**Hand-over after the customer visit: robotic lawn mower**

The customer is a garden-tool brand that supplies a large DIY chain. The chain wants a robotic lawn mower beside the brand's cordless tools, for owners of lawns up to 900 m² who expect the whole lawn to be covered every three days. We would build 20,000 a year. The chain reopens the price every autumn, so bought parts should be ones that a second supplier can quote. It is a mid-priced machine: cost counts on every piece, but spring returns would hurt more.

What it has to do:

- Stay inside a boundary wire and charge at the brand's existing station. Two contacts there touch the mower's right flank, 113 mm apart and 135 mm above the ground, with 21 V and 2 A. The station's roof leaves 650 x 460 x 290 mm (length, width, height).
- Run on the brand's 20 V, 4 Ah tool pack (114 x 76 x 60 mm, 0.7 kg), which the owner takes out without tools. One hour per charge, at 80 W.
- Cut at least 160 mm wide. The owner sets the height at the mower's keypad, from 25 to 50 mm or more.
- Climb 20 degrees.
- Weigh no more than 11.5 kg. One person lifts it by its body.
- Look out for obstacles ahead, and survive and notice those it hits at full speed.
- Live outdoors from spring to autumn, in sun and rain, to IP44. Five seasons, about 4,000 hours, with only blades replaced.
- Meet IEC 60335-2-107. The customer wants a stop control on top, and the cutter still within two seconds of a stop or a lift.

We have our own moulding, machining, presswork and assembly halls. Regular suppliers cover castings, forgings, extrusions, rubber, sintered and headed parts, springs, sheet metal, painting, electronics, motors and standard parts.

## Design

## What the lawn asks of the drives

I design for 10.2 kg, about 100 N.

- **Slope.** 100 N × sin 20° = 34.2 N, plus about 9.4 N of rolling drag at a tenth of the wheel load. At a wheel radius of 109 mm, 43.6 N × 0.109 m / 2 = 2.4 N m each.
- **Coverage.** At 33 rpm the mower does 0.38 m/s. With a 180 mm cut, one hour sweeps 0.38 × 0.18 × 3,600 = 246 m². Charging 4 Ah at 2 A takes at least two hours. Four cycles a day for three days sweep about 2,950 m², over three times the lawn, so a random pattern can work.
- **Collision.** ½ × 10.2 × 0.38² = 0.7 J.

## Choices that set the layout

| Choice | Taken | Weighed | Why it loses |
|---|---|---|---|
| Steering | Two driven rear wheels, two casters | Steered front wheel | At 45° of lock and a 294 mm wheelbase the nose sweeps a radius of about 570 mm; the driven pair turns within about 405 mm |
| Wheel size | 218 mm | 160 mm | A 42 mm gearbox in line with the axle would hang to 80 − 21 = 59 mm, below the chassis floor at 69 mm |
| Cutter | Disc with three swinging blades | Rigid steel bar, 180 x 30 x 2 mm | The bar carries about 13 J into a stone at 3,200 rpm; one 2.5 g blade carries 0.7 J and folds back |
| Cutting height | Only the cutter moves | Chassis rises on its wheels | That lifts most of the 100 N and needs slides at every wheel; cutter and height unit together weigh about 13 N |
| Body | Floats on four rubber mounts | Fixed body with a switched strip | The strip senses only where it runs |

The sealed chassis is a tub with a cover. Its deep tail holds the wheel motors end to end, with 36 mm between them for their leads, and the main board. The pack lies above, in a tunnel open to the rear. The cutter stands ahead of the axle, under a dome.

## Wheels that carry and climb

Each wheel has a brushless motor on a 100:1 planetary gearbox, rated at 4 N m with 8 N m peak, against the 2.4 N m needed. Brushless motors leave no brushes to wear in 4,000 hours.

The gearbox carries no wheel load. Two 6901 bearings, 11 mm between centres, sit in a die-cast flange. With the whole mower on one wheel, and 34 N sideways at the tyre on a cross slope, the outer one sees (100 N × 31 + 34 N × 109) / 11 = 620 N, for which its 2.9 kN dynamic rating gives (2,900 / 620)³ = 102 million turns, or 52,000 hours. At its circlip groove, 11.5 mm across, the shaft bends at 100 N × 17 mm + 34 N × 109 mm = 5.4 N m, or 36 MPa. Even five times that at the groove's notch, 180 MPa, stays under the 240 MPa or so that 303 bears in endless bending.

## A cutter that rises inside a sealed floor

The motor gives 0.15 N m at 3,200 rpm, 50 W, and drives the disc directly. It stands in a cup that slides 40 mm on two 8 mm rods, so the blades run 20 to 60 mm above the ground. A rubber bellows closes the gap to the tub.

An M8 screw lifts the cup. The gearmotor's 90 rpm through 24:32 teeth and a 1.25 mm pitch gives 1.4 mm/s. The height drive is rated at 150 N. The thread's lead angle is about 3°, below its friction angle of about 6° at a coefficient of 0.1, so the screw holds at rest without a brake; under the cutter's vibration that is to be tested.

The cutter can't ride up over a root. At peak torque the wheels push with 2 × 8 / 0.109 = 147 N, say 150 N. At the shield's lower edge that acts 100 mm below the middle of the guides, so the cup's ribs and the rods must take 15 N m.

## A body that feels, lifts and stops

The body's nose gives 8 mm to the rear and 5 mm forward or aside, between fences on the cover. A magnet over two Hall sensors reports the bump. Washers stand 0.6 mm over collars on the deck, so lifting the body lifts the chassis without pulling the rubber out. The caster stems then drop 8 mm and trip a Hall switch each. A lift by the tail alone keeps the casters loaded and the cutter running, so that lift must be sensed too before release.

The red button is one end of a rocker, pivoted 55 mm ahead, so it can't cock. Six degrees give about 6 mm. Two magnets work separate Hall switches, and either channel opens the motor supply.

A laser unit looks forward from the nose. Two 82 x 35 mm plates, 113 mm apart and 135 mm high, meet the station with room for docking errors of about 38 mm along the flank and 15 mm up or down.

## Pieces, materials and processes

At 20,000 a year moulds pay, and they let one piece carry many bosses and seats.

| Pieces | Material | Process and what it asks |
|---|---|---|
| Shell, hatch, bumper, nose strip, deck, lid, nose cap, button, sensor housing, rail, panel box | ASA, for sun | Injection moulded; about 1° of draft, 3° where mould halves shut on each other |
| Window | PC | Injection moulded, polished |
| Tub, cover, shield | PP-GF30 | Injection moulded; slides form the motor pads and the battery tunnel |
| Motor cup, height frame, disc, caster forks, bellows ring | PA6-GF30 | Injection moulded; forks over their stems |
| Wheels, tyres | PP-GF30, TPE | Wheel moulded over a sintered stainless hub, tyre over the wheel |
| Wheel covers, caster halves | PP | Injection moulded; halves welded in pairs |
| Gear, battery latch | Acetal | Injection moulded |
| Bellows, shell mounts | EPDM | Pressed between side jaws |
| Motor flanges | Aluminium A380 | Die-cast; all seats turned in one chucking |
| Wheel shafts, lead screw | Stainless 303 | Turned, then milled |
| Lead nut; cutter hub | Brass C360; aluminium 6061-T6 | Turned |
| Pinion | Sintered steel | Pressed and sintered |
| Caster stems and axles, blade screws, rain studs | Stainless 304 | Cold headed |
| Blades | Stainless 420 | Blanked, hardened, ground |
| Charging plates; stop springs | Stainless 304 | Drawn; coiled |
| Bay seal; three boards | Foam; FR4 | Die cut; etched and soldered |

Bearings, shaft seals, O-rings, bushes, clips and screws are catalogue sizes, and three thread-forming sizes hold the housings. The wheel gearbox's output tang and the short flat on the cutter motor's shaft are special, so a second supplier must copy them.

## Leads between two moving bodies

Two plugs join body and chassis: charging and panel. Their slack lies in a trough on each side of the cover, clear of the tyres, and lets the body rise 180 mm while plugged in. The cutter motor's lead has a loop for its 40 mm of travel.

## Order of assembly, and getting back in

1. Casters and wheel drives go into the tub, then bellows, cutter unit and height drive.
2. Hub and shield follow from below. The shield clamps the bellows' foot, so it precedes the leak test.
3. Boards, seal and cover close the chassis with 13 screws.
4. The wheels go on, then the finished body, its bumper and the lid.
5. Disc and blades go on from below, and the pack must slide in last, so that no one fits blades to a live mower. The model below still puts it in before the body; that must change before release.

Blades change from below with a hexagon key. Four screws under the lid and the two plugs release the body from the chassis.

## Check against the brief

| Target | Verdict |
|---|---|
| 650 x 460 x 290 mm | Met: 570 x 409 x 261 mm |
| 11.5 kg, lifted by the body | Mass met: 10.2 kg; the lift to be tested |
| 160 mm cut; 25 to 50 mm high | Met: 180 mm; 20 to 60 mm between hard stops, set by motor from the keypad |
| Station contacts, tool pack | Met in size; fingers free the hatch and the pack's latch; docking to be tested |
| Boundary wire, obstacles ahead | To be tested: two coils on the nose board, and the laser unit |
| 900 m² in three days | To be tested; the sum above allows it, with 2,650 m² at 54 minutes a charge |
| One hour at 80 W | Missed: five cells in series, 18 V at 4 Ah, hold 72 Wh, or 54 minutes at 80 W. The average must fall to 72 W, or the customer offer a pack of the same size with at least 4.5 Ah; to be tested, as all three main motors at rated current draw 5.5 A, or 99 W |
| 20 degrees | Torque met, 4 against 2.4 N m; grip on wet grass to be tested |
| Full-speed hits | To be tested: the mounts should absorb about 0.96 J, but the motors keep pushing until the controller cuts them. 150 N over 8 mm adds 1.2 J to the 0.52 J that the chassis brings, so the cut must come within 2.9 mm, or fences and posts be sized for the rest |
| Stop control on top; cutter still in two seconds | Button met; a lift by the tail is missed; the time is to be tested, as the cutter brakes by shorted windings |
| IP44, 4,000 hours, IEC 60335-2-107 | To be tested, but the pack misses the life: about 4,400 charges of 54 minutes, where such cells usually stand 500 to 1,000. The customer must say whether packs may be replaced |
| Price | Not costed; pieces, moulds and assembly must be before release |

There is no parking brake: shorted windings and the reducer only slow a creep on a slope. So that a stopped mower can't run down on to someone, each wheel drive needs a brake that holds without power before release; its room beside the motors' leads and its draw on the pack must still be checked. The model below still lacks both these brakes and a sensor for a lift by the tail.

One weak spot stays open: the cutter takes knocks rather than yielding, so its ribs and rods must be worked out for the 15 N m, and stiffened if they fall short. I accept another: the wheel guards hide the wheels' centre screws, so changing a wheel means taking the body off.

design.py (build123d, millimetres) builds the pieces and their assembly, and ends with product, the parts list, where each made piece names the folder of its shop programs. Its other words: bodies: what moves as one, the first standing still; joins: how the copies of a body hold; joints: a tree, each at 0 in the pose drawn; lifted: off the floor for this move; stops: copies that meet at the end of a range; couples: gears, screws, belts and cables; rolls: how it runs on the floor; springs: their two ends; cables: drawn only; order: each copy with the way it comes from, and how far; show: about six seconds of the product at work; along: threaded on before the wire is fixed; slings: cloth or cord fast to two bodies; limbs: a latch, tab or flap that bends as part of its piece; yearly: how many are made in a year; spec: the ratings, loads, sizes and flows of such a product; turn: leaves its place by turning; drives: what moves each axis; unit: two parts of one bought reducer or screw. Part 1 of 4:

FILE: design.py
import math
from functools import cache
from itertools import accumulate

from build123d import *

# x points forward, y left and z up, from the ground under the middle of the rear axle.
# Housing pieces are drawn in that frame

DRAFT = 1.0  # degrees, on moulded walls
SHUT_OFF = 3.0  # degrees, where the halves of a mould shut on each other
CORNER, RIB_ROOT = 1.5, 0.8  # radii of inside corners in mouldings: between walls, and at the roots of ribs and bosses
SEAM = 0.5  # between outer panels
PRESS = 0.08  # what a moulded seat is under the pin, rod or nut that is pressed into it, and a plastic bush over its seat
BUSH, SCREW_BUSH = (8, 10, 15, 7.5), (6, 8, 12, 6)  # flanged plain bushes: shaft, seat, flange, length

# Shell. Stations round one side from nose to tail: foot x, foot half width, lean of the wall, shoulder z, deck edge x, deck half width
SHELL_WALL = 3.5
FOOT_Z = 100
SHELL_STATIONS = [
    (389, 0, 3, 135, 353, 0), (382, 58, 3, 135, 347, 43), (360, 109, 3, 140, 328, 79), (325, 140, 3, 152, 295, 98),
    (270, 154, 3, 168, 246, 108), (190, 155, 3, 184, 175, 114), (100, 151, 3, 200, 100, 113), (0, 148, 4, 214, 10, 106),
    (-80, 145, 5, 224, -50, 97), (-127, 137, 5, 227, -78, 85), (-149, 108, 6, 227, -91, 62), (-159, 58, 6, 226, -98, 32), (-163, 0, 6, 226, -100, 0)]
SHOULDER_BLEND, SHOULDER_CROWN = 4, 1.5
FLANK_W, FLANK_Z, FLANK_LEAN = 203, 35, 6.3  # the flat of the wheel guard: half width at that height, and its lean
# Wheel arch. Stations from the front foot over the top to the rear foot: x, z on the flat; x, z, depth of the rounded rim; x, half width, z of the valley and of its run-out in the body
ARCH_STATIONS = [
    ((98, 20), (130, 20, 20), (142, 157, 20), (168, 156, 20)), ((99, 75), (128, 76, 18), (139, 154, 76), (166, 153, 76)),
    ((100, 125), (123, 128, 14), (135, 151, 130), (163, 150, 134)), ((103, 173), (111, 177, 9), (120, 147, 182), (143, 141, 196)),
    ((62, 214), (65, 219, 6), (69, 130, 221), (80, 113, 231)), ((0, 231), (0, 235, 6), (0, 122, 235), (2, 106, 238)),
    ((-62, 213), (-65, 218, 6), (-68, 130, 222), (-74, 108, 234)), ((-104, 172), (-109, 175, 6), (-114, 135, 178), (-130, 121, 187)),
    ((-118, 125), (-124, 126, 7), (-132, 131, 126), (-145, 107, 127)), ((-122, 75), (-128, 75, 7), (-136, 133, 75), (-150, 108, 75)),
    ((-124, 20), (-131, 20, 7), (-140, 135, 20), (-155, 110, 20))]
ARCH_WINDOW_R, ARCH_SILL_Z = 119, 167
GUARD_EDGE = [(-190, 113), (-126, 107), (-100, 98), (74, 35)]  # lower edge of tail and guard, as x, z
APRON = [(101, 86), (138, 109)]  # lower edge of the tail, as half width, z
BUMPER_X, BUMPER_FOOT_Z = 127, 35  # where guard and bumper meet
SEAM_LEAN = SHUT_OFF  # of that seam, along which the moulds of both are parted
LEDGE_Z, LEDGE_FALL = 105, 0.028  # the shell's edge over the bumper at BUMPER_X, and its fall toward the nose
EAVES_W, EAVES_FALL = 154, 0.2  # outboard of this half width that edge follows the bumper's shoulder down
STRIP_END = [(280, 107), (298, 117)]  # the slanted ends of the nose strip, as x, z
STRIP_FALL = 0.055
STRIP_LUGS, STRIP_LUG_Z = [(375, 0), (332, 117), (332, -117)], 102
SCOOP_FLOOR = [(150, 158), (200, 151), (260, 145), (305, 137), (350, 118)]  # the hollow in the flank, as x, half width
SCOOP_KNEE, SCOOP_TIP = (256, 145, 117), (318, 132, 160)

# Battery hatch
HATCH_WALL, HATCH_SILL_Z, HATCH_HALF, HATCH_FLARE, HATCH_R = 2.5, 111, 92, 7, 22
HATCH_TOP, HATCH_BEVEL = (-115, 240), 30  # its top seam as x, z, and the slant that lets it swing under the shell
HATCH_PIVOT, HATCH_PIN, HATCH_LUG_Y, HATCH_OPEN = (-124, 219), (5, 50), (68, 90), 74
HATCH_STOP_Y, HATCH_STOP_Z = 38, 213  # the pads on the cover that its top edge lands on
CRADLE_Y, CRADLE_SCREW_X = 112, -117.5
DISH_X, DISH_R, DISH_TOP, DISH_FOOT, DISH_SHALLOW_Z = -153, 520, (89, 226), (76, 129), 185
NOTCH_W, NOTCH_H, NOTCH_X, HATCH_LIP_Z = 36, 9, -150, 108  # the finger notch under the latch
TONGUE_W, BARB_H = 12, 1.15

# Deck, lid and nose cap: shallow spherical crowns, as x and z of the summit and the radius
DECK_CROWN, DECK_WALL = (-37, 247.5, 990), 3.0
LID_CROWN, LID_WALL = (-58, 254.5, 1400), 3.0
LID_OUTLINE = [(332, 0), (327, 45), (299, 85), (242, 102), (150, 110), (50, 107), (-30, 99), (-73, 81), (-88, 42), (-91, 0)]
LID_SEAM_X, LID_SEAM = 242, 2.0
LID_PIVOT, LID_PIN_D, LID_OPEN = (232.5, 215), 3, 87  # open, the lid stands 7 degrees past its balance
QUADRANT_Y, QUADRANT_R, QUADRANT_T, QUADRANT_TOE = 84, 40, 2.8, 8  # the lid's hinge lugs are quadrants, whose toes land under the deck
LID_ROOT, LID_ROOT_CROWN = (226, 87), (-79, 257.4, 1400)  # ahead of the window the lid thickens evenly toward them: front x and half width of that pad, and the crown under it
LID_LUG_Y, LID_LUG_R, GUTTER = 79.3, 3.2, (235.5, 243, 70, 206.2)  # the deck's lugs; rear x, front x, half width and floor of the gutter that the lid's edge dips into
PLINTH_OUTLINE = [(297, 0), (295, 40), (279, 74), (235, 91), (150, 98), (50, 96), (-25, 91), (-65, 75), (-79, 40), (-81, 0)]
PLINTH_NOTCH = (275, 286, 58)  # each side under the nose cap: rear x, front x, and the half width that it starts at
WINDOW_X, WINDOW_L, WINDOW_W, WINDOW_R, WINDOW_T = 74, 90, 112, 10, 1.7
WINDOW_GATE_ROOM = 0.4  # its seat is so much longer at the rear, where it is fed
STOP_X, STOP_L, STOP_W, STOP_R, STOP_TOP = -6, 42, 93, 8, 261
STOP_SKIRT_Z, STOP_POST_Y, STOP_POST_D, STOP_SPRING_Z, STOP_SPIGOT = 241, 28, 13, 246, 3
STOP_PIVOT, STOP_PIN, STOP_TURN = (49, 232), (3, 24), 6  # the button is one end of a rocker, so it can't cock; it goes down about 6 mm
STOP_ARM_Y, STOP_ARM_T, STOP_ARM_Z, STOP_TAIL_Z = 58, 3.2, 228.5, 232  # the rocker's two arms: place, thickness, lower edge and top of the tail
# A magnet in each tail gives its own Hall switch 49 mT at rest and 8 mT pressed. The switch is on over 35.5 and off under 15, and the mower runs only while both are on
STOP_MAGNET_X, STOP_MAGNET_Z = 104, 227
STOP_SPRING = (1, 16, 4, 27)  # wire, outside, coils, free length: the pair gives 9 N at rest and 17 N pressed
CONSOLE, CONSOLE_Z = (-66, 140, 76, 21), 226  # the sunk panel under the lid: rear x, front x, half width, corner
PLATEAU, PLATEAU_Z = (23, 120, 52.5, 5), 232  # it lifts display and keypad out of the rain, which runs round it to four drains
DRAINS, RIBBON_X = [(133, 55), (-62, 44)], {"display": 112, "keypad": 31}
DISPLAY_X, KEYPAD_X, CATCH_X = 92, 43, -50
BOX, BOX_Z, BOX_WALL = (22, 121, 67, 8), (199.5, 216, 221), 2.6  # the panel board's sealed box: its inside, as the console; underside, ears and rim
BOX_SCREWS, BOX_EAR, BOX_VENT = [(x, 74.3) for x in (31, 72, 113)], 2.5, (60, 0)
GROMMET_Y, GROMMET_Z, GROMMET_D, LEAD_D = {"rain": -30, "laser": -12, "main": 45}, 209, 8, 4  # where its three leads leave through the front wall
DECK_TAB_STATIONS, DECK_TAB_DROP, TAB_W, TAB_REACH = (3, 5, 7, 9), 21, 14, 15
TAB_END_Y = 128.5  # the two widest tabs end square, and the deck is fed at the left one
CAP_POSTS, CAP_POST_Z = [(262, 58), (262, -58)], 197
EYE_PLAN, EYE_FLOOR_Z, EYE_Z = [(316, 0), (309, 28.5), (301, 33), (270, 33)], 182, 191  # the laser's housing from its prow to its back, as x, half width
EYE_OVALS, EYE_OVAL_H, EYE_BAR, EYE_SLOT_X = [(-14, 9), (14, 13)], 5.5, 1.2, 305  # its two openings, as y, width, each with an upright bar; a slot in each corner
EYE_SCREWS, EYE_LEAD_X = [(281, 26), (281, -26)], 278
RAIN_X, RAIN_Y = 339, 5.5
BUMP_X, FLOAT_POST_D = 298, 14  # the magnet that tells a collision; its post and another under the lid's catch end the shell's float

# Bumper, as x, half width of its foot
BUMPER_WALL = 3.8
BUMPER_OUTLINE = [(405, 0), (398, 64), (374, 124), (335, 162), (272, 181), (190, 186), (100, 183), (0, 180), (-80, 176), (-130, 160), (-170, 125), (-185, 65), (-190, 0)]
BUMPER_FALL, BUMPER_R = 10, 6  # of its shoulder
BUMPER_TOWERS = [(358, 50, 144), (266, 130, 166), (156, 132, 189)]  # x, y and the height at which they meet the shell's bosses

# Charging rail, on the right flank only. Its own axes: x forward, y up the flank, z out of it
RAIL_Z, RAIL_H, RAIL_WALL = 135, 47, 2.4
RAIL_SECTION = [(-123, 0.6), (-98, 8.5), (108, 8.5), (150, -30)]  # as x, z
RAIL_ENDS = ((-121, 146), (-108, 137))  # x of its lower and of its upper edge
RAIL_KNEE_R, RAIL_BEVEL, RAIL_GROOVES, RAIL_GROOVE_W, RAIL_BORDER = 10, 4, (-16, -8, 0, 8, 16), 3.4, 7  # the grooves stop a border short of each end
RAIL_SCREWS = [(-96, 14), (-96, -14), (8, 14), (8, -14), (88, 0)]
RAIL_LEAD = (131, -8, 16.5)  # the hole in the guard, which the lead's plug passes through
LEAD_CLIP, LEAD_CLIP_REACH, CLIP_BAND, CHARGE_LEAD_D = (122, -126, 194), 9, 1.2, 5  # the boss of the clip that holds that lead inboard of the tyre
PLATE_X, PLATE_L, PLATE_H, PLATE_R, PLATE_T, PLATE_RISE = (-48, 65), 82, 35, 13, 0.6, 3.6
PLATE_STUDS, PLATE_PAD = (-24, 4), 27

# Drive wheels. Their own z runs outward along the axle from the tub's motor pad
WHEEL_R, TYRE_R, RIM_R, CAP_R, WHEEL_FACE, WHEEL_W = 109, 98, 92.5, 89, 179, 38
LUGS, LUG_PHASE, LUG_ROOT, LUG_TIP = 15, -5.5, 9.5, 4.5
PAD_Y, PAD_SCREWS = 116, [(x, y) for x in (-28, 28) for y in (-15, 15)]
GEARBOX_D, GEARBOX_L, WHEEL_MOTOR_L, WHEEL_RATIO, GEARBOX_PCD = 42, 46, 52, 100, 36
AXLE_D, AXLE_HEX, BEARING_D, BEARING_W, SEAL_D = 12, 10, 24, 6, 25  # seats for 6901 bearings and a 12 x 25 x 7 shaft seal
AXLE_NECK, CONE_MOUTH, CONE_ANGLE = 11.2, 12.6, 30  # one cone leads the seal's lip on to the shaft and seats the wheel's insert
WHEEL_INSERT, WHEEL_WASHER = (18, 25, 2), (5.3, 25, 1.5)  # a steel hub in the wheel: across its flats, and its flange's diameter and thickness; the washer that clamps it
BEARING_Z, SEAL_Z, HUB_Z, AXLE_END = (10, 21), 29.5, 38, 54.5

# Casters
CASTER_X, CASTER_Y, CASTER_R, CASTER_W, CASTER_CORNER, TRAIL = 314, 76, 42, 54, 22, 20
COLLAR_HEIGHT, CASTER_DROP, CASTER_TOWER_Z = 99, 8, 122
STEM_D, STEM_Z, STEM_COLLAR = 7.8, (-13, 37), (12.4, 2)  # it drops freely through its 8 mm bushes; foot and head, from its collar
STEM_TIP_D, STEM_GROOVE = 7.4, (6, 0.75)  # its thinner tip leads it through them; DIN 6799, size 6
FORK_Z, FORK_HALF, FORK_WALL, CASTER_AXLE_D = -12, 28.4, 3.6, 6
FORK_RIB_ROOT, FORK_RIB_END = (8, 5), (27, 0.6)  # radius and height of the cone that tops the fork's ribs, so that they swing under the bumper's ledge when it is pushed back

# Chassis
TUB, TUB_CORNERS, TUB_WALL, TUB_DRAFT = (-124, 336, 106), (20, 36), 4.0, 1.5  # rear x, front x, half width at the rim
RIM_Z, FLANGE_W, FLANGE_T, CORD_D = 141, 6, 4.5, 3
FLOOR_Z, SUMP_Z, SUMP_X = 102, 69, 44  # undersides of the floor over the cutter and of the deep tail
COVER_T = 3.5
COVER_SCREWS = [(x, side * 114.5) for x in (-80, 50, 135, 222, 292) for side in (-1, 1)] + [(-132.5, 46), (-132.5, -46), (344.5, 0)]
DOME, NOSE_DOME = (-22, 216, 76, 16, 197.5), (274, 329, 94, 20, 156)  # rear x, front x, half width, corner, top
COMB_Y, TAIL_GUARD = (9, 27, 63, 81), [(-157, 0), (-153, 55), (-144, 98)]
MOUNT_D, MOUNT_NECK_Z, MOUNT_H, MOUNT_POST_D = 28, 13, 18.5, 8.4  # the shell's rubber mounts: the neck that sits in the deck, their height and their post
MOUNTS = [(-39.5, 54.5, CONSOLE_Z - DECK_WALL - MOUNT_NECK_Z), (178, 48, DOME[4])]  # x, y and seat
FLOAT_AFT, FLOAT, FLOAT_GAP = 8, 5, 0.6  # how far the nose gives to the rear, and any other way; the room between the shell and its stops, up and down
MOUNT_WASHER, MOUNT_TOP = (5.3, 40, 1.5), MOUNT_H + FLOAT_GAP  # it stands over a collar of the deck, and carries the mower when that is lifted by its shell
LOOM_SOCKETS, VENT = [(-72, -76), (-72, 76)], (245, 0)  # charging and panel socket
TROUGH = (-95, 120, 106, 166)  # a wall each side of the cover keeps the slack of those two leads from the tyres: rear x, front x, half width, top
BATTERY, BATTERY_X, BATTERY_Z = (114, 76, 60), -25.4, 145.1  # length, width and height of the 20 V pack; its front and its underside
BAY_X, BAY_ROOF_Z, BAY_HALF, BAY_DRAFT = -130, 209, 41.8, 0.55
CATCH_FOOT_Z, BUMP_FOOT_Z = BAY_ROOF_Z + FLOAT_GAP, NOSE_DOME[4] + FLOAT_GAP
LATCH_X, LATCH_Z, LATCH_T, LATCH_W = -120, 209.8, 2.8, 28  # the face of the barb that holds the pack; underside, thickness and width of its tongue
LATCH_HOOK, LATCH_BARBS = 15, (-5, 5)  # the barbs' faces lean in by so many degrees, so that the pack's push draws them down
LATCH_TIP, LATCH_ROOT, LATCH_BITE, LATCH_PAD_Z, LATCH_SCREWS = -141, -92, 2.4, 215, [(-82, -8), (-82, 8)]

# Cutter, drawn at its highest
DISC_X, CUT_D, CUT_HEIGHTS = 165, 180, (20, 60)
LIFT = CUT_HEIGHTS[1] - CUT_HEIGHTS[0]
BLADE_L, BLADE_W, BLADE_T, BLADE_PIVOT_R, BLADE_HOLE = 35, 18, 0.6, 66, 5.4
BLADE_REACH = round(math.sqrt(CUT_D ** 2 - BLADE_W ** 2) / 2 - BLADE_PIVOT_R, 1)
DISC_R, DISC_Z, HUB_PCD, CUTTER_HUB_Z = 78, 60.9, 32, (65, 68, 75, 83.5)
SHIELD_R, SHIELD_Z = 98, (64, 82.5)
CUP_R, CUP_Z, CUP_WALL, CUP_SCREW_R = 38, (84, 169), 3.0, 30.5
CUTTER_MOTOR_D, CUTTER_MOTOR_L, CUTTER_MOTOR_PCD, CUTTER_SHAFT_D = 52, 68, 34, 8
COLLAR_R, COLLAR_Z, RING_SCREW_R = 53, 114, 64
LIFT_X, ROD_Y, ROD_D, ROD_Z, SLEEVE_Z = 88, 34, 8, (105, 185), (153, 175)
ROD_FLOAT, RIB_Z = 0.5, 186  # how far the left rod may shift either way in its slots; the top of the arm's ribs
SCREW_D, SCREW_PITCH, JOURNAL_D, SHIM = 8, 1.25, 6, (12, 0.5)  # the lead screw: M8, with a steel shim behind each shoulder
FRAME_X, FRAME_Z, FRAME_FOOT_Z, FRAME_HALF = (46, 104.5), 176, 117, 50.5
FRAME_SCREWS = [(x, side * 63) for x in (58, 92) for side in (-1, 1)]
MODULE, PINION_TEETH, GEAR_TEETH, GEAR_Z = 1, 24, 32, (181.5, 188.5)
LIFT_MOTOR_X, LIFT_MOTOR_PCD = LIFT_X - MODULE * (PINION_TEETH + GEAR_TEETH) / 2 - 0.1, 17
HOME = (99, 21)  # the Hall switch that marks the top

# Boards: middle x, underside z, length, width, screws
BOARD_T = 1.6
MAIN_BOARD = (-70, 96, 84, 180, [(x, y) for x in (-37, 37) for y in (-85, 0, 85)])
NOSE_BOARD = (305, 139, 32, 168, [(-10, -54), (-10, 54)])
PANEL_BOARD = (71.5, 219.5, 75, 124, [(x, y) for x in (-31, 31) for y in (-40, 40)])
MAIN_PLUGS = {"charge": (33, -70), "right": (31, -46), "battery": (33, -19), "left": (31, 20), "cutter": (31, 58), "nose": (-36, -48), "lift": (-36, 24), "panel": (-36, 58)}
NOSE_PLUG, PANEL_PLUGS = (-9, -30), {"main": (14, 34), "display": (29, 0), "keypad": (-29, 0), "laser": (14, -12), "rain": (14, -28)}

# Thread-forming screws, as diameter, length; their pilot holes are about 0.76 of the diameter
HOUSING_SCREW, PANEL_SCREW, BOARD_SCREW = (4.2, 16), (3.5, 13), (2.9, 9.5)
PILOT = {4.2: 3.2, 3.5: 2.65, 2.9: 2.2}
CLEAR = {4.2: 4.8, 3.5: 4.0, 2.9: 3.4}


# ---------------------------------------------------------------- shapes that many pieces share

def tan(degrees):
    return math.tan(math.radians(degrees))


def polar(r, degrees):
    return r * math.cos(math.radians(degrees)), r * math.sin(math.radians(degrees))


def both(points):
    """The points and their mirror images across the middle plane."""
    return [(p[0], side * p[1], *p[2:]) for p in points for side in (-1, 1)]


def block(x0, x1, y0, y1, z0, z1):
    return Solid.make_box(x1 - x0, y1 - y0, z1 - z0, Plane((x0, y0, z0)))


def side_prism(points, y0, y1):
    """An outline given as x, z, drawn across from y0 to y1."""
    return Solid.extrude(Face(Wire.make_polygon([(x, y0, z) for x, z in points])), (0, y1 - y0, 0))


def end_prism(points, x0, x1):
    """An outline given as y, z, drawn along from x0 to x1."""
    return Solid.extrude(Face(Wire.make_polygon([(x0, y, z) for y, z in points])), (x1 - x0, 0, 0))


def rounded(points, radius):
    """A flat polygon in space with rounded corners."""
    face = Face(Wire.make_polygon(points))
    return face.fillet_2d(radius, face.vertices())


def behind(point, normal, size=900):
    """All that lies behind a plane."""
    return Plane(point, z_dir=normal) * block(-size, size, -size, size, -size, 0)


def spacing(points):
    return [0, *accumulate((Vector(b) - Vector(a)).length for a, b in zip(points, points[1:]))]


def ring(half, steps=None):
    """The closed curve through points round the left side, from nose to tail, and their mirror images."""
    steps = steps or spacing(half)
    return Wire([Edge.make_spline([(x, side * y, z) for x, y, z in half], [(0, side, 0), (0, -side, 0)], parameters=steps, scale=False) for side in (1, -1)])


def outward(half):
    """The level outward direction at each of those points."""
    steps = spacing([p[:2] for p in half])
    curve = Edge.make_spline([p[:2] for p in half], [(0, 1, 0), (0, -1, 0)], parameters=steps, scale=False)
    return [curve.tangent_at(Vector(p[:2])).cross(Vector(0, 0, 1)) for p in half]


def outline(half, z, grow=0.0):
    return ring([tuple(Vector(*p[:2], z) + way * grow) for p, way in zip(half, outward(half))], spacing([p[:2] for p in half]))


def upright(half, z0, z1, grow0=0.0, grow1=None):
    """A prism on a symmetric outline, grown by so much at its foot and at its head."""
    return Solid.make_loft([outline(half, z0, grow0), outline(half, z1, grow0 if grow1 is None else grow1)], ruled=True)


def crown(shape, sink=0.0):
    """All that lies under a spherical crown, lowered by sink."""
    x, z, radius = shape
    return Solid.make_sphere(radius - sink, Plane((x, 0, z - radius), x_dir=(0, 0, -1), z_dir=(0, 1, 0)))


def crown_z(shape, x, y=0.0, sink=0.0):
    return shape[1] - shape[2] + math.sqrt((shape[2] - sink) ** 2 - (x - shape[0]) ** 2 - y * y)


def sunk(profile, wall):
    """A profile, given as reach and height and running from the foot up and inward, moved into the piece by one wall."""
    ways = [(Vector(b) - Vector(a)).normalized() for a, b in zip(profile, profile[1:])]
    ways = [ways[0], *ways, ways[-1]]
    return [Vector(p) + Vector(-(a + b).Y, (a + b).X) * (wall / (1 + a.dot(b))) for p, a, b in zip(profile, ways, ways[1:])]


def knee(a, b, c, size):
    """Three points that round the corner b between a and c."""
    a, b, c = Vector(a), Vector(b), Vector(c)
    first, last = b + (a - b).normalized() * size, b + (c - b).normalized() * size
    return [first, (first + last) / 4 + b / 2, last]


def skin(wires, bands):
    """The solid whose bands run through those wires; its first and last wire are flat."""
    faces = [face for a, b in zip(bands, bands[1:]) for face in Shell.make_loft(wires[a:b + 1], ruled=b - a == 1).faces()]
    return Solid(Shell([Face(wires[0]), *faces, Face(wires[-1])])).fix()


def mirrored(shape):
    return [shape, shape.mirror(Plane.XZ)]


def round_about(radius, count, first=0.0, centre=(0, 0)):
    return [(centre[0] + x, centre[1] + y) for x, y in (polar(radius, first + 360 * k / count) for k in range(count))]


def swung(shape, pivot, degrees):
    """A shape turned about a hinge that lies across the mower at x, z; its rear rises."""
    return shape.rotate(Axis((pivot[0], 0, pivot[1]), (0, 1, 0)), degrees)


def rod(start, way, length, d):
    return Solid.make_cylinder(d / 2, length, Plane(start, z_dir=way))


def bore(x, y, z0, z1, d):
    return rod((x, y, min(z0, z1)), (0, 0, 1), abs(z1 - z0), d)


def post(x, y, root, tip, d, draft=DRAFT):
    """A round boss, or a core pin, that is d across at its tip and wider at its root."""
    high = abs(tip - root)
    return Solid.make_cone(d / 2 + high * tan(draft), d / 2, high, Plane((x, y, root), z_dir=(0, 0, tip - root)))


def pilot(x, y, mouth, floor, screw):
    """The cored hole that a thread-forming screw goes into."""
    return post(x, y, mouth, floor, PILOT[screw[0]] - abs(floor - mouth) * tan(0.6) * 1.2, 0.6)


def tray(x0, x1, y0, y1, corner, root, tip, draft=DRAFT):
    """A block with round corners (one radius, or rear and front) that has these sizes at its tip and is wider at its root."""
    rear, front = corner if isinstance(corner, tuple) else (corner, corner)
    wires = []
    for z in (root, tip):
        grow = abs(tip - z) * tan(draft)
        face = Face(Wire.make_polygon([(x0 - grow, y0 - grow, z), (x1 + grow, y0 - grow, z), (x1 + grow, y1 + grow, z), (x0 - grow, y1 + grow, z)]))
        face = face.fillet_2d(rear + grow, face.vertices().group_by(Axis.X)[0])
        wires.append(face.fillet_2d(front + grow, face.vertices().group_by(Axis.X)[-1]).outer_wire())
    return Solid.make_loft(wires, ruled=True)


def rib(a, b, root, tip, thick, draft=0.6):
    """A straight rib from a to b that is so thick at its tip."""
    along = (Vector(b) - Vector(a)).normalized()
    across, wires = Vector(-along.Y, along.X), []
    for z in (root, tip):
        grow = abs(tip - z) * tan(draft)
        ends = (Vector(*a, z) - along * grow, Vector(*b, z) + along * grow)
        wires.append(Wire.make_polygon([ends[k] + across * side * (thick / 2 + grow) for k, side in ((0, -1), (1, -1), (1, 1), (0, 1))]))
    return Solid.make_loft(wires, ruled=True)


def turned(profile, corner=0.0):
    """A profile given as radius, z, turned about z."""
    face = Face(Wire.make_polygon([(r, 0, z) for r, z in profile]))
    return Solid.revolve(face.fillet_2d(corner, face.vertices()) if corner else face, 360, Axis.Z)


def annulus(inner, outer, z0, z1):
    return turned([(inner / 2, z0), (outer / 2, z0), (outer / 2, z1), (inner / 2, z1)])


def hexagon(flats, z0, z1):
    return Solid.extrude(Face(Wire.make_polygon([(x, y, z0) for x, y in round_about(flats / math.sqrt(3), 6)])), (0, 0, z1 - z0))


def inside_edges(shape, chosen=lambda point: True):
    """The edges in which two faces of a shape meet in a sharp inside corner, and whose middles are chosen."""
    sides = {}
    for face in shape.faces():
        for edge in face.edges():
            sides.setdefault(edge, []).append((face, edge))
    found = []
    for (face, edge), (other, _) in (pair for pair in sides.values() if len(pair) == 2 and pair[0][1].length > 0.05):
        middle = edge @ 0.5
        if chosen(middle) and face.normal_at(middle).cross(other.normal_at(middle)).dot(edge % 0.5) < -0.7:
            found.append(edge)
    return found


def at_level(*heights):
    return lambda point: any(abs(point.Z - z) < 0.01 for z in heights)


# ---------------------------------------------------------------- the outer body

FOOT = [s[:2] for s in SHELL_STATIONS]
DECK_OUTLINE = [s[4:] for s in SHELL_STATIONS]


def ledge_z(x):
    return LEDGE_Z - LEDGE_FALL * (x - BUMPER_X)


def seam_x(z):
    return BUMPER_X - tan(SEAM_LEAN) * (LEDGE_Z - BUMPER_FALL - z)


def strip_z(x):
    return STRIP_END[1][1] - STRIP_FALL * (x - STRIP_END[1][0])


def flank_w(z):
    return FLANK_W - tan(FLANK_LEAN) * (z - FLANK_Z)


@cache
def hull(wall=0.0):
    """The body between the wheel arches: leaning wall, rounded shoulder, crowned top. With wall: the room inside."""
    columns = []
    for (x, y, lean, high, deck_x, deck_y), way in zip(SHELL_STATIONS, outward(FOOT)):
        foot, shoulder = (Vector(x, y, z) - way * tan(lean) * (z - FOOT_Z) for z in (20 - wall, high))
        edge = Vector(deck_x, deck_y, crown_z(DECK_CROWN, deck_x, deck_y))
        beyond = edge + (edge - shoulder).normalized() * 8 - Vector(0, 0, 0.8)
        middle = (shoulder + beyond) / 2 + Vector(0, 0, SHOULDER_CROWN)
        points = [foot, *knee(foot, shoulder, middle, SHOULDER_BLEND), middle, beyond]
        moved = sunk([(p.dot(way), p.Z) for p in points], wall)
        points = [p + way * (q.X - p.dot(way)) + Vector(0, 0, q.Y - p.Z) for p, q in zip(points, moved)]
        columns.append([(points[0].X, points[0].Y, foot.Z), *map(tuple, points[1:]), (120 + (beyond.X - 120) / 2, beyond.Y / 2, 270 + wall)])
    return skin([ring(row, spacing(FOOT)) for row in zip(*columns)], (0, 1, 3, 5, 6))


@cache
def arch(wall=0.0):
    """The left wheel arch with its guard: flat flank, rounded rim, and a valley that runs out in the body."""
    path = [s[1][:2] for s in ARCH_STATIONS]
    spine = Edge.make_spline(path, parameters=spacing(path))
    columns = []
    for (x0, z0), (x1, z1, depth), valley, root in ARCH_STATIONS:
        along = spine.tangent_at(Vector(x1, z1))
        way = Vector(along.Y, 0, -along.X)
        flat, rim, valley, root = Vector(x0, flank_w(z0), z0), Vector(x1, flank_w(z0) - depth, z1), Vector(valley), Vector(root)
        crest = (flat + rim) / 2 + (way * (rim - flat).dot(way) + Vector(0, depth, 0)) * 0.17
        points = [flat, crest, rim, *knee(rim, valley, root, min((root - valley).length, (rim - valley).length * 0.7))[:2], root]
        moved = sunk([(-p.Y, p.dot(way)) for p in [flat - way, *points]], -wall)[1:]
        points = [p + Vector(0, -q.X - p.Y, 0) + way * (q.Y - p.dot(way)) for p, q in zip(points, moved)]
        points[0] = Vector(points[0].X, flank_w(points[0].Z) - wall, points[0].Z)
        columns.append([*points, Vector(points[-1].X * 0.9, 60 - wall, 20 + (points[-1].Z - 20) * 0.9)])
    wires = []
    for k, row in enumerate(zip(*columns)):
        low = 10 - 5 * wall
        row = [Vector(p.X, p.Y + (k == 0) * tan(FLANK_LEAN) * (p.Z - low), low) if j in (0, len(row) - 1) else p for j, p in enumerate(row)]
        wires.append(Wire([Edge.make_spline(row, parameters=spacing(path)), Edge.make_line(row[-1], row[0])]))
    return skin(wires, (0, 2, 3, 5, 6))


@cache
def scoop(wall=0.0):
    """The hollow in the left flank, with its ramps below and in front."""
    floor = Edge.make_spline([(x, y - wall * 1.04, 60) for x, y in SCOOP_FLOOR])
    plan = Wire([floor, *Wire.make_polygon([floor @ 1, (SCOOP_FLOOR[-1][0], 220, 60), (SCOOP_FLOOR[0][0], 220, 60), floor @ 0], close=False).edges()])
    hollow = Solid.extrude(Face(plan), (0, -tan(2) * 160, 160)).translate((0, tan(2) * 56, 0))
    lower = Vector(0.05, 0.7, 0.7).normalized()
    front = (Vector(SCOOP_TIP) - Vector(SCOOP_KNEE)).cross(Vector(0.7, 0.7, -0.6)).normalized()
    front *= math.copysign(1, front.Z)
    return hollow - behind(Vector(SCOOP_KNEE) - lower * wall, lower) - behind(Vector(SCOOP_KNEE) - front * wall, front)


@cache
def body(wall=0.0):
    return (hull(wall) - mirrored(scoop(wall))) + mirrored(arch(wall))


@cache
def below_shell():
    """All that lies under the shell's lower edge."""
    (x0, z0), (x1, z1) = STRIP_END
    (narrow, low), (wide, high) = APRON
    front = [(seam_x(LEDGE_Z), ledge_z(seam_x(LEDGE_Z))), (x0, ledge_z(x0)), (x0 + 0.3, z0), (x1, z1), (440, strip_z(440))]
    side = side_prism([(GUARD_EDGE[0][0], -20), *GUARD_EDGE, (seam_x(BUMPER_FOOT_Z), BUMPER_FOOT_Z), *front, (440, -20)], -240, 240)
    eaves = end_prism([(EAVES_W, LEDGE_Z + 0.5), (250, LEDGE_Z - EAVES_FALL * (250 - EAVES_W)), (250, LEDGE_Z + 9)], BUMPER_X - 5, 170) & behind((165, 0, LEDGE_Z), (1, 0, -tan(SHUT_OFF)))
    return side - mirrored(eaves) - end_prism([(-wide - 8, high + 5), (-narrow, low), (narrow, low), (wide + 8, high + 5)], -200, -108)


def arch_window(side):
    """The opening over a wheel."""
    wires = []
    for y, grow in ((170, 0), (245, 1)):
        with BuildSketch(Plane.XZ.offset(-side * y)) as window:
            with Locations((0, WHEEL_R)):
                Circle(ARCH_WINDOW_R + grow)
            with Locations((0, ARCH_SILL_Z - grow)):
                Rectangle(300, 300, align=(Align.CENTER, Align.MAX), mode=Mode.SUBTRACT)
            fillet(window.vertices().sort_by(Axis.Y)[:2], 4)
        wires.append(window.sketch.face().outer_wire())
    return Solid.make_loft(wires, ruled=True)


def hatch_way(shrink=0.0):
    """The opening in the tail, less a seam."""
    wires = []
    for x, grow in ((-98, -shrink), (-210, 1.2 - shrink)):
        low, half = HATCH_SILL_Z - grow + 0.6, HATCH_HALF + grow
        wide = half + tan(HATCH_FLARE) * (300 - low)
        face = Face(Wire.make_polygon([(x, -wide, 300), (x, -half, low), (x, half, low), (x, wide, 300)]))
        wires.append(face.fillet_2d(HATCH_R + grow, face.vertices().sort_by(Axis.Z)[:2]).outer_wire())
    slant = Vector(tan(HATCH_BEVEL), 0, 1).normalized()
    return Solid.make_loft(wires, ruled=True) & behind(Vector(HATCH_TOP[0], 0, HATCH_TOP[1]) - slant * 1.6 * shrink, slant)


def finger_notch(wall=0.0):
    return Plane.YZ * tray(-NOTCH_W / 2 - wall, NOTCH_W / 2 + wall, HATCH_SILL_Z - NOTCH_H - wall, HATCH_SILL_Z + 4, 1.5 + wall, -210, NOTCH_X + wall)


def dish(wall=0.0):
    """The hollow in the hatch."""
    def rim(x, grow):
        corners = [(DISH_TOP[0] + grow, DISH_TOP[1] + grow), (DISH_FOOT[0] + grow, DISH_FOOT[1] - grow)]
        return rounded([(x, -y, z) for y, z in corners] + [(x, y, z) for y, z in corners[::-1]], 14 + grow).outer_wire()
    hollow = Solid.make_loft([rim(-132, wall * 1.2 - 12), rim(-166, wall * 1.2 + 12)], ruled=True)
    hollow -= Solid.make_cylinder(DISH_R - wall, 200, Plane((DISH_X + DISH_R, 0, 80), x_dir=(1, 0, -0.02), z_dir=(0.02, 0, 1)))
    return hollow.fillet(CORNER + wall, hollow.faces().sort_by(SortBy.AREA)[-2:].sort_by(Axis.X)[-1].edges())


@cache
def bumper_body(wall=0.0):
    """The bumper as a closed ring: wall, rounded edge, and a shoulder that rises to a flat ledge under the shell."""
    columns = []
    for (x, y), (inner_x, inner_y), way in zip(BUMPER_OUTLINE, FOOT, outward(BUMPER_OUTLINE)):
        foot, edge = (Vector(x, y, z) - way * tan(2) * (z - BUMPER_FOOT_Z) for z in (20 - wall, ledge_z(x) - BUMPER_FALL))
        top = Vector(inner_x, inner_y, ledge_z(inner_x) - 0.8)
        points = [foot, *knee(foot, edge, top, BUMPER_R), top + (top - edge) * 0.4]
        moved = sunk([(p.dot(way), p.Z) for p in points], wall)
        points = [p + way * (q.X - p.dot(way)) + Vector(0, 0, q.Y - p.Z) for p, q in zip(points, moved)]
        columns.append([(points[0].X, points[0].Y, foot.Z), *map(tuple, points[1:]), (120 + (top.X - 120) / 2, top.Y / 2, 130 - wall)])
    return skin([ring(row, spacing(FOOT)) for row in zip(*columns)], (0, 1, 3, 4, 5)) & under_ledge(0.3 + wall)


def under_ledge(sink):
    return behind((BUMPER_X, 0, LEDGE_Z - sink), (LEDGE_FALL, 0, 1))


# ---------------------------------------------------------------- the floating shell and what it carries

ON_FLANK = Plane((0, -flank_w(RAIL_Z), RAIL_Z), x_dir=(1, 0, 0), z_dir=(0, -1, tan(FLANK_LEAN)))
RAIL_FACE = RAIL_SECTION[1][1]
PLATE_INSIDE, STUD_SEAT = RAIL_FACE + PLATE_RISE - PLATE_T, RAIL_FACE - RAIL_WALL - 0.4
THIN_NUT = 1.5  # ISO 4035 M3: a terminal lies between two, so that no plastic is in its clamp
PLATE_SEAT = PLATE_INSIDE - 0.05  # the tops of the posts behind a plate
STUDS = [(x + dx, 0) for x in PLATE_X for dx in PLATE_STUDS]
DECK_TABS = [(Vector(*DECK_OUTLINE[k], round(crown_z(DECK_CROWN, *DECK_OUTLINE[k])) - DECK_TAB_DROP), outward(DECK_OUTLINE)[k]) for k in DECK_TAB_STATIONS]
DECK_SCREWS = both([tuple(edge + way * 10) for edge, way in DECK_TABS])
CRADLE_W = HATCH_PIN[0] + 0.3
CRADLE_Z, TONGUE_Z = HATCH_PIVOT[1] - CRADLE_W / 2, HATCH_SILL_Z + 0.3
RAIN_Z = round(crown_z(DECK_CROWN, RAIN_X) - 2.3, 1)
RAIN_SEAT = RAIN_Z - DECK_WALL - 1
CATCH_Z = round(crown_z(LID_CROWN, CATCH_X, 0, LID_WALL) - 4, 1)
BOX_CORD = 1.2  # the seal lies on the middle of the box's rim, which squeezes it by a third
FLANK_HOLES = [(x, y, CLEAR[BOARD_SCREW[0]] + 0.3) for x, y in RAIL_SCREWS] + [RAIL_LEAD]


def flank_hole(x, y, d):
    """A hole behind the rail, square to the middle plane."""
    at = ON_FLANK.from_local_coords((x, y, -SHELL_WALL / 2))
    return rod((at.X, -245, at.Z), (0, 1, 0), 245 - (185 if d < 5 else 140), d)


def deck_plan(grow=0.0, beyond=0.0):
    """The deck's outline as a prism that narrows upward."""
    return upright(DECK_OUTLINE, 140 - beyond, 290 + beyond, 0.7 + grow, -0.9 + grow)


def roof_z(x, y):
    """The height of the middle of the shell's wall over a point."""
    return max(p.Z for p, _ in body(SHELL_WALL / 2).find_intersection_points(Axis((x, y, 0), (0, 0, 1))))


def make_shell():
    bosses = [(*at, HOUSING_SCREW) for at in both(BUMPER_TOWERS)] + [(*at, PANEL_SCREW) for at in DECK_SCREWS]
    bosses += [(*at, PANEL_SCREW) for at in [*both([(CRADLE_SCREW_X, CRADLE_Y, CRADLE_Z)]), LEAD_CLIP]]
    cradle = rib((HATCH_PIVOT[0] - 5, CRADLE_Y), (CRADLE_SCREW_X, CRADLE_Y), 236, CRADLE_Z, 3)
    with BuildPart() as shell:
        add(body())
        add(deck_plan(0.3, 1), mode=Mode.SUBTRACT)
        add(body(SHELL_WALL), mode=Mode.SUBTRACT)
        add(below_shell(), mode=Mode.SUBTRACT)
        fillet(inside_edges(shell.part, lambda p: p.X > SCOOP_FLOOR[1][0] and p.Z > SCOOP_TIP[2]), CORNER)  # behind the scoops' upper edges
        # screw bosses, cradles for the hatch's pins and the back of the finger notch stand inside the wall
        inside = [post(x, y, roof_z(x, y) + 6, z, 2 * screw[0]) for x, y, z, screw in bosses] + mirrored(cradle)
        inside.append(tray(-164, NOTCH_X + 2.5, -NOTCH_W / 2 - 2.5, NOTCH_W / 2 + 2.5, 1, HATCH_SILL_Z + 1, HATCH_SILL_Z - NOTCH_H - 2.5))
        add((Part() + inside) & body(SHELL_WALL / 2))
        fillet(inside_edges(shell.part, lambda p: any(math.hypot(p.X - x, p.Y - y) < 5 for x, y, _ in both(BUMPER_TOWERS) + DECK_SCREWS)), RIB_ROOT)
        add([pilot(x, y, z - 1, roof_z(x, y) - 1.2, screw) for x, y, z, screw in bosses], mode=Mode.SUBTRACT)
        add(mirrored(rib((HATCH_PIVOT[0], CRADLE_Y - 6), (HATCH_PIVOT[0], CRADLE_Y + 4), CRADLE_Z - 1, HATCH_PIVOT[1] + CRADLE_W / 2, CRADLE_W)), mode=Mode.SUBTRACT)
        add([arch_window(1), arch_window(-1), hatch_way(), finger_notch(), *(flank_hole(*hole) for hole in FLANK_HOLES)], mode=Mode.SUBTRACT)
    return shell.part


def lug(pivot, y, thick, radius, way, reach, flare=4):
    """A hinge lug about a pivot (x, z), drawn from there along way into its wall, and wider at its root."""
    plane = Plane((pivot[0], y, pivot[1]), x_dir=way, z_dir=(0, 1, 0))
    with BuildSketch(plane) as shape:
        Circle(radius)
        Polygon((0, -radius), (reach, -radius - reach * tan(flare)), (reach, radius + reach * tan(flare)), (0, radius), align=None)
    slab = Solid.extrude(shape.sketch.face().translate((0, -thick, 0)), (0, 2 * thick, 0))
    wedge = Plane(plane.origin, x_dir=plane.y_dir, z_dir=way) * rib((-20, 0), (20, 0), reach, -radius - 1, thick)
    return slab & wedge


def tongue_wedge():
    """The latch's tongue in plan: it widens toward its root."""
    return Plane.YZ * rib((0, 60), (0, TONGUE_Z + 3), -200, NOTCH_X + 9, TONGUE_W - 1, SHUT_OFF)


def make_hatch():
    with BuildPart() as hatch:
        add((hull() & hatch_way(SEAM)) - dish())
        add((Part() + mirrored(Plane.YZ * tray(TONGUE_W / 2 + 1.5, NOTCH_W / 2 - 1, HATCH_LIP_Z, HATCH_SILL_Z + 3, 1, -170, -156))) & hull())  # a lip for the fingers
        add(hull(HATCH_WALL) - dish(HATCH_WALL), mode=Mode.SUBTRACT)
        # the corner behind the hollow's rim is rounded up to where the hollow runs out
        head = hatch.part & block(-200, 0, -150, 150, DISH_SHALLOW_Z, 260)
        split(bisect_by=Plane.XY.offset(DISH_SHALLOW_Z), keep=Keep.BOTTOM)
        fillet(inside_edges(hatch.part, lambda p: p.Z > HATCH_SILL_Z + 5), CORNER)
        add(head)
        add((Part() + [each for y in HATCH_LUG_Y for each in mirrored(lug(HATCH_PIVOT, y, 4, 5, (-1, 0, 0), 26))]) & (hull(1.2) - dish(1.2)))
        add(rod((HATCH_PIVOT[0], -HATCH_LUG_Y[1] - 4, HATCH_PIVOT[1]), (0, 1, 0), 2 * HATCH_LUG_Y[1] + 8, HATCH_PIN[0] - PRESS), mode=Mode.SUBTRACT)
        # the latch: a tongue whose barb rides over the back of the finger notch; a finger in the notch lifts it
        barb = [(NOTCH_X + 2.8, TONGUE_Z), (NOTCH_X + 2.8, TONGUE_Z - BARB_H), (NOTCH_X + 4.4, TONGUE_Z - BARB_H), (NOTCH_X + 8, TONGUE_Z + 0.4)]
        add(side_prism([(-160.5, TONGUE_Z), *barb, (NOTCH_X + 8, TONGUE_Z + 0.95), (-160.5, TONGUE_Z + 1.15)], -TONGUE_W, TONGUE_W) & tongue_wedge())
    return hatch.part


def bumper_ends():
    """The line that it ends on, as x, z."""
    return [(seam_x(z) + SEAM, z) for z in (BUMPER_FOOT_Z, 140)]


def make_bumper():
    towers = both(BUMPER_TOWERS)
    with BuildPart() as bumper:
        add(bumper_body())
        add(bumper_body(BUMPER_WALL), mode=Mode.SUBTRACT)
        add(side_prism([(-220, 0), (440, 0), (440, BUMPER_FOOT_Z), *bumper_ends(), (-220, 140)], -240, 240), mode=Mode.SUBTRACT)
        add(tray(0, TUB[1] + 12, -TUB[2] - 14, TUB[2] + 14, (20, 58), 115, 80), mode=Mode.SUBTRACT)  # room for the tub, and for the float
        add([post(x, y, 90, z, 13.5, 0.8) - under_ledge(2) for x, y, z in towers])
        add([post(x, y, 88, z - 3, 9, 0.8) for x, y, z in towers] + [bore(x, y, z - 4, z + 1, CLEAR[HOUSING_SCREW[0]]) for x, y, z in towers], mode=Mode.SUBTRACT)
        add([post(x, y, STRIP_LUG_Z, STRIP_LUG_Z - 10, 6.4, 0.6) for x, y in STRIP_LUGS])
        add([pilot(x, y, STRIP_LUG_Z + 1, STRIP_LUG_Z - 8.5, BOARD_SCREW) for x, y in STRIP_LUGS], mode=Mode.SUBTRACT)
    return bumper.part


def strip_band(wall=0.0):
    return upright(FOOT, 90, 125, -0.2 - wall, -1.6 - wall)


def strip_lugs(z0, z1):
    return [rib((x - 5 * way.X, y - 5 * way.Y), (x + 20 * way.X, y + 20 * way.Y), z0, z1, 11) for x, y in STRIP_LUGS for way in [Vector(x - 250, y * 0.9).normalized()]]


def make_nose_strip():
    (x0, z0), (x1, z1) = STRIP_END
    edge = [(x0 + 0.4, ledge_z(x0) - 0.1), (440, ledge_z(440) - 0.1), (440, strip_z(440) - 0.3), (x1 + 0.1, z1 - 0.3), (x0 + 0.7, z0 - 0.2)]
    with BuildPart() as strip:
        add(strip_band() & side_prism(edge, -200, 200))
        add(skin([outline(FOOT, z, -inset) for z, inset in ((89, 3.3), (STRIP_LUG_Z, 3.6), (126, 3.2))], (0, 1, 2)), mode=Mode.SUBTRACT)
        add((Part() + strip_lugs(STRIP_LUG_Z, STRIP_LUG_Z + 2.5)) & strip_band(1.4))
        add([bore(x, y, STRIP_LUG_Z - 1, STRIP_LUG_Z + 4, CLEAR[BOARD_SCREW[0]]) for x, y in STRIP_LUGS], mode=Mode.SUBTRACT)
    return strip.part


def rail_ends(y):
    """The x of its rear and front end at a height."""
    return [low + (high - low) * (y / RAIL_H + 0.5) for low, high in zip(*RAIL_ENDS)]


def rail_body(wall=0.0):
    """The rail as a solid wedge with a round knee and a bevelled nose. With wall: the room behind it."""
    section = [tuple(p)[:2] for p in sunk(RAIL_SECTION[::-1], wall)]
    side = Face(Wire.make_polygon([(x, -40, z) for x, z in [*section, (section[-1][0], -60 - wall), (section[0][0], -60 - wall)]]))
    side = side.fillet_2d(RAIL_KNEE_R - wall, side.vertices().group_by(Axis.Z)[-1].sort_by(Axis.X)[-1:])
    (low0, low1), (high0, high1) = RAIL_ENDS
    wires = []
    for z in (-61 - wall, 12):
        grow = (RAIL_FACE - z) * tan(1.5) - wall - 0.3
        half = RAIL_H / 2 + grow
        wires.append(rounded([(low0 - grow, -half, z), (low1 + grow, -half, z), (high1 + grow, half, z), (high0 - grow, half, z)], 4 + grow).outer_wire())
    (x0, z0), (x1, z1) = RAIL_SECTION[2:]
    low, high = (Vector(x - RAIL_BEVEL, y, z0 + (z1 - z0) * (x - RAIL_BEVEL - x0) / (x1 - x0)) for x, y in ((low1, -RAIL_H / 2), (high1, RAIL_H / 2)))
    bevel = Vector(1, 0, -2.4).cross(high - low).normalized()
    return Solid.extrude(side, (0, 80, 0)) & Solid.make_loft(wires, ruled=True) & behind(low - bevel * wall, bevel)


@cache
def flank_behind_rail(forward=0.0, out=0.0):
    """The shell behind the rail, in the rail's axes."""
    near = body() & block(60, 200, -230, -100, 85, 190)
    return Pos(forward, 0, out) * ON_FLANK.to_local_coords(near)

def make_rail():
    grooves = [tray(rear + RAIL_BORDER, front - RAIL_BORDER, y - RAIL_GROOVE_W / 2, y + RAIL_GROOVE_W / 2, 1.5, 12, -40, 0.1) for y in RAIL_GROOVES for rear, front in [rail_ends(y)]]
    with BuildPart() as rail:
        add(rail_body())
        add((Part() + grooves) - rail_body(0.8), mode=Mode.SUBTRACT)
        add([tray(x - PLATE_L / 2 - 2, x + PLATE_L / 2 + 2, -PLATE_H / 2 - 2, PLATE_H / 2 + 2, PLATE_R + 2, RAIL_FACE - RAIL_WALL, RAIL_FACE + 1, 8) for x in PLATE_X])
        add([tray(x - PLATE_L / 2 - 0.2, x + PLATE_L / 2 + 0.2, -PLATE_H / 2 - 0.2, PLATE_H / 2 + 0.2, PLATE_R + 0.2, RAIL_FACE + 2, RAIL_FACE - 0.2) for x in PLATE_X], mode=Mode.SUBTRACT)
        add(rail_body(RAIL_WALL), mode=Mode.SUBTRACT)
        fillet(inside_edges(rail.part, lambda p: at_level(RAIL_FACE - RAIL_WALL)(p) or abs(p.Y) > RAIL_H / 2 - RAIL_WALL - 1 and -35 < p.Z < RAIL_FACE - RAIL_WALL), RAIL_WALL / 2)
        add([block(-130, 100, -40, 40, -70, 0), flank_behind_rail(0.5, -0.01), block(99, 170, -40, 40, -70, -38)], mode=Mode.SUBTRACT)
        add([post(x, y, RAIL_FACE - 1, 0, 5.8) for x, y in RAIL_SCREWS] + [post(x, y, RAIL_FACE - 1, STUD_SEAT, 7) for x, y in STUDS])
        add([post(x, y, RAIL_FACE - 0.5, PLATE_SEAT, 7.6) for x, y in STUDS] + [post(x + PLATE_PAD, 0, RAIL_FACE - 0.5, PLATE_SEAT, 4) for x in PLATE_X])
        add([pilot(x, y, -1, RAIL_FACE - 1.7, BOARD_SCREW) for x, y in RAIL_SCREWS], mode=Mode.SUBTRACT)
        add([bore(x, y, z, PLATE_INSIDE + 1, d) for x, y in STUDS for z, d in ((0, 3.4), (PLATE_INSIDE - 1.4, 5))], mode=Mode.SUBTRACT)
    return rail.part


def plate_form(inset=0.0):
    """The outside of a charging plate, or with inset its inside."""
    with BuildPart() as form:
        with BuildSketch(Plane.XY.offset(-6)):
            RectangleRounded(PLATE_L - 2 * inset, PLATE_H - 2 * inset, PLATE_R - inset)
        extrude(amount=6 + PLATE_RISE - inset)
        fillet(form.edges().group_by(Axis.Z)[-1], 2.6 - inset)
    return form.part


def make_charging_plate():
    with BuildPart() as plate:
        add(plate_form())
        add(plate_form(PLATE_T), mode=Mode.SUBTRACT)
        split(bisect_by=Plane.XY)
    return plate.part


def sunk_panel(size, grow, root, tip):
    """A block on a plan given as rear x, front x, half width and corner, grown by so much at its tip."""
    x0, x1, half, corner = size
    return tray(x0 - grow, x1 + grow, -half - grow, half + grow, corner + grow, root, tip)


def eye_room(inset, floor):
    """The laser's housing as a solid, so far inside its face."""
    plan = EYE_PLAN + [(x, -y) for x, y in EYE_PLAN[:0:-1]]
    wires = []
    for z in (220, floor):
        moved = sunk([plan[-1], *plan, plan[0]], inset - (z - floor) * tan(0.6))[1:-1]
        wires.append(rounded([(p.X, p.Y, z) for p in moved], 3.2 - inset).outer_wire())
    room = Solid.make_loft(wires, ruled=True)
    return room.fillet(max(1.2 - inset, 0.9), room.faces().sort_by(Axis.Z)[0].edges())


def deck_hollows(wall=0.0):
    """The console round its plateau, the wells of the front mounts, the gutter, the seats of the nose cap and the pockets of laser and rain studs, grown by a wall."""
    x0, x1, half, floor = GUTTER
    wells = [post(x + (FLOAT_AFT - FLOAT) / 2, y, 240, z + MOUNT_NECK_Z + DECK_WALL - wall, MOUNT_WASHER[1] + FLOAT_AFT + FLOAT + 4 + 2 * wall) for x, y, z in both(MOUNTS[1:])]
    hollows = (sunk_panel(CONSOLE, wall, 262, CONSOLE_Z - wall), sunk_panel((x0, x1, half, 2), wall, 220, floor - wall), *wells)
    console, gutter, *wells = (hollow.fillet(CORNER + wall, hollow.faces().sort_by(Axis.Z)[0].edges()) for hollow in hollows)
    return [console - sunk_panel(PLATEAU, -wall, CONSOLE_Z - 5, PLATEAU_Z - wall), *wells,
            gutter, *(post(x, y, 220, CAP_POST_Z - wall, 10 + 2 * wall) for x, y in CAP_POSTS), eye_room(-0.4 - wall, EYE_FLOOR_Z - wall),
            tray(RAIN_X - 5 - wall, RAIN_X + 5 + wall, -11 - wall, 11 + wall, 4 + wall, 190, RAIN_Z - wall)]


def quadrant():
    """The lid's left hinge lug, which swings through a slot in the deck."""
    (x, z), r, back, front = LID_PIVOT, QUADRANT_R, -0.7, 7.8
    toe, heel = z - r - QUADRANT_TOE, z - math.sqrt(r * r - back * back)
    arc = Edge.make_three_point_arc((x - r, 0, z), (x + polar(r, 225)[0], 0, z + polar(r, 225)[1]), (x + back, 0, heel))
    corners = [(x + back, heel), (x + back + 0.15, toe), (x + front - 0.9, toe), (x + front, z + 18), (x - r - 0.3, z + 18), (x - r, z)]
    side = Face(Wire([arc, *Wire.make_polygon([(u, 0, w) for u, w in corners], close=False).edges()]))
    return Solid.extrude(side, (0, 2 * QUADRANT_Y, 0)) & rib((x - 2 * r, QUADRANT_Y), (x + r, QUADRANT_Y), z + 19, toe - 1, QUADRANT_T, 0.55)


def quadrant_pad():
    """A pad under the deck behind that slot, where the toe lands, and a rib beside the slot."""
    x, z = LID_PIVOT
    pad = tray(x - QUADRANT_R - QUADRANT_TOE - 2, x - QUADRANT_R + 1, QUADRANT_Y - 1.8, QUADRANT_Y + 1.8, 1, z + 6, z - 6) - swung(block(x - 0.7, x + 20, 0, 200, z - 80, z), LID_PIVOT, LID_OPEN)
    web = rib((x - QUADRANT_R - 20, QUADRANT_Y + 5), (x + 14, QUADRANT_Y + 5), z + 12, z - 25, 1.8) - crown(DECK_CROWN, DECK_WALL + 7)
    return (pad + web) & crown(DECK_CROWN, 1)


def quadrant_slot():
    return tray(LID_PIVOT[0] - QUADRANT_R - 0.8, LID_PIVOT[0] + 8.4, QUADRANT_Y - 2.2, QUADRANT_Y + 2.2, 0.5, 222, 195, 0.6)


def box_plan(grow, root, tip):
    """The inside of the panel's box at its rim, grown by so much at the root."""
    return sunk_panel(BOX, grow - abs(tip - root) * tan(DRAFT), root, tip)


def tab_width(edge, way, drop=0.0):
    """The wedge that a tab is cut from, down to the top of its foot or so far under it."""
    taper = drop * tan(SHUT_OFF)
    return Plane(edge, x_dir=way, z_dir=(0, 0, 1)) * rib((taper - 9, 0), (TAB_REACH - taper, 0), 40, -drop, TAB_W - 2 * taper, SHUT_OFF)


def deck_tab(edge, way):
    """An angle that hangs from the deck's edge and reaches under the shell."""
    over_foot = (Pos(edge) * block(-40, 40, -40, 40, 0, 50)) - deck_plan()
    angle = (tab_width(edge, way, DECK_WALL) & crown(DECK_CROWN, 1)) - deck_plan(-2.8, 1) - over_foot - block(0, 300, TAB_END_Y, 200, 100, 260)
    return angle.fillet(CORNER, inside_edges(angle))
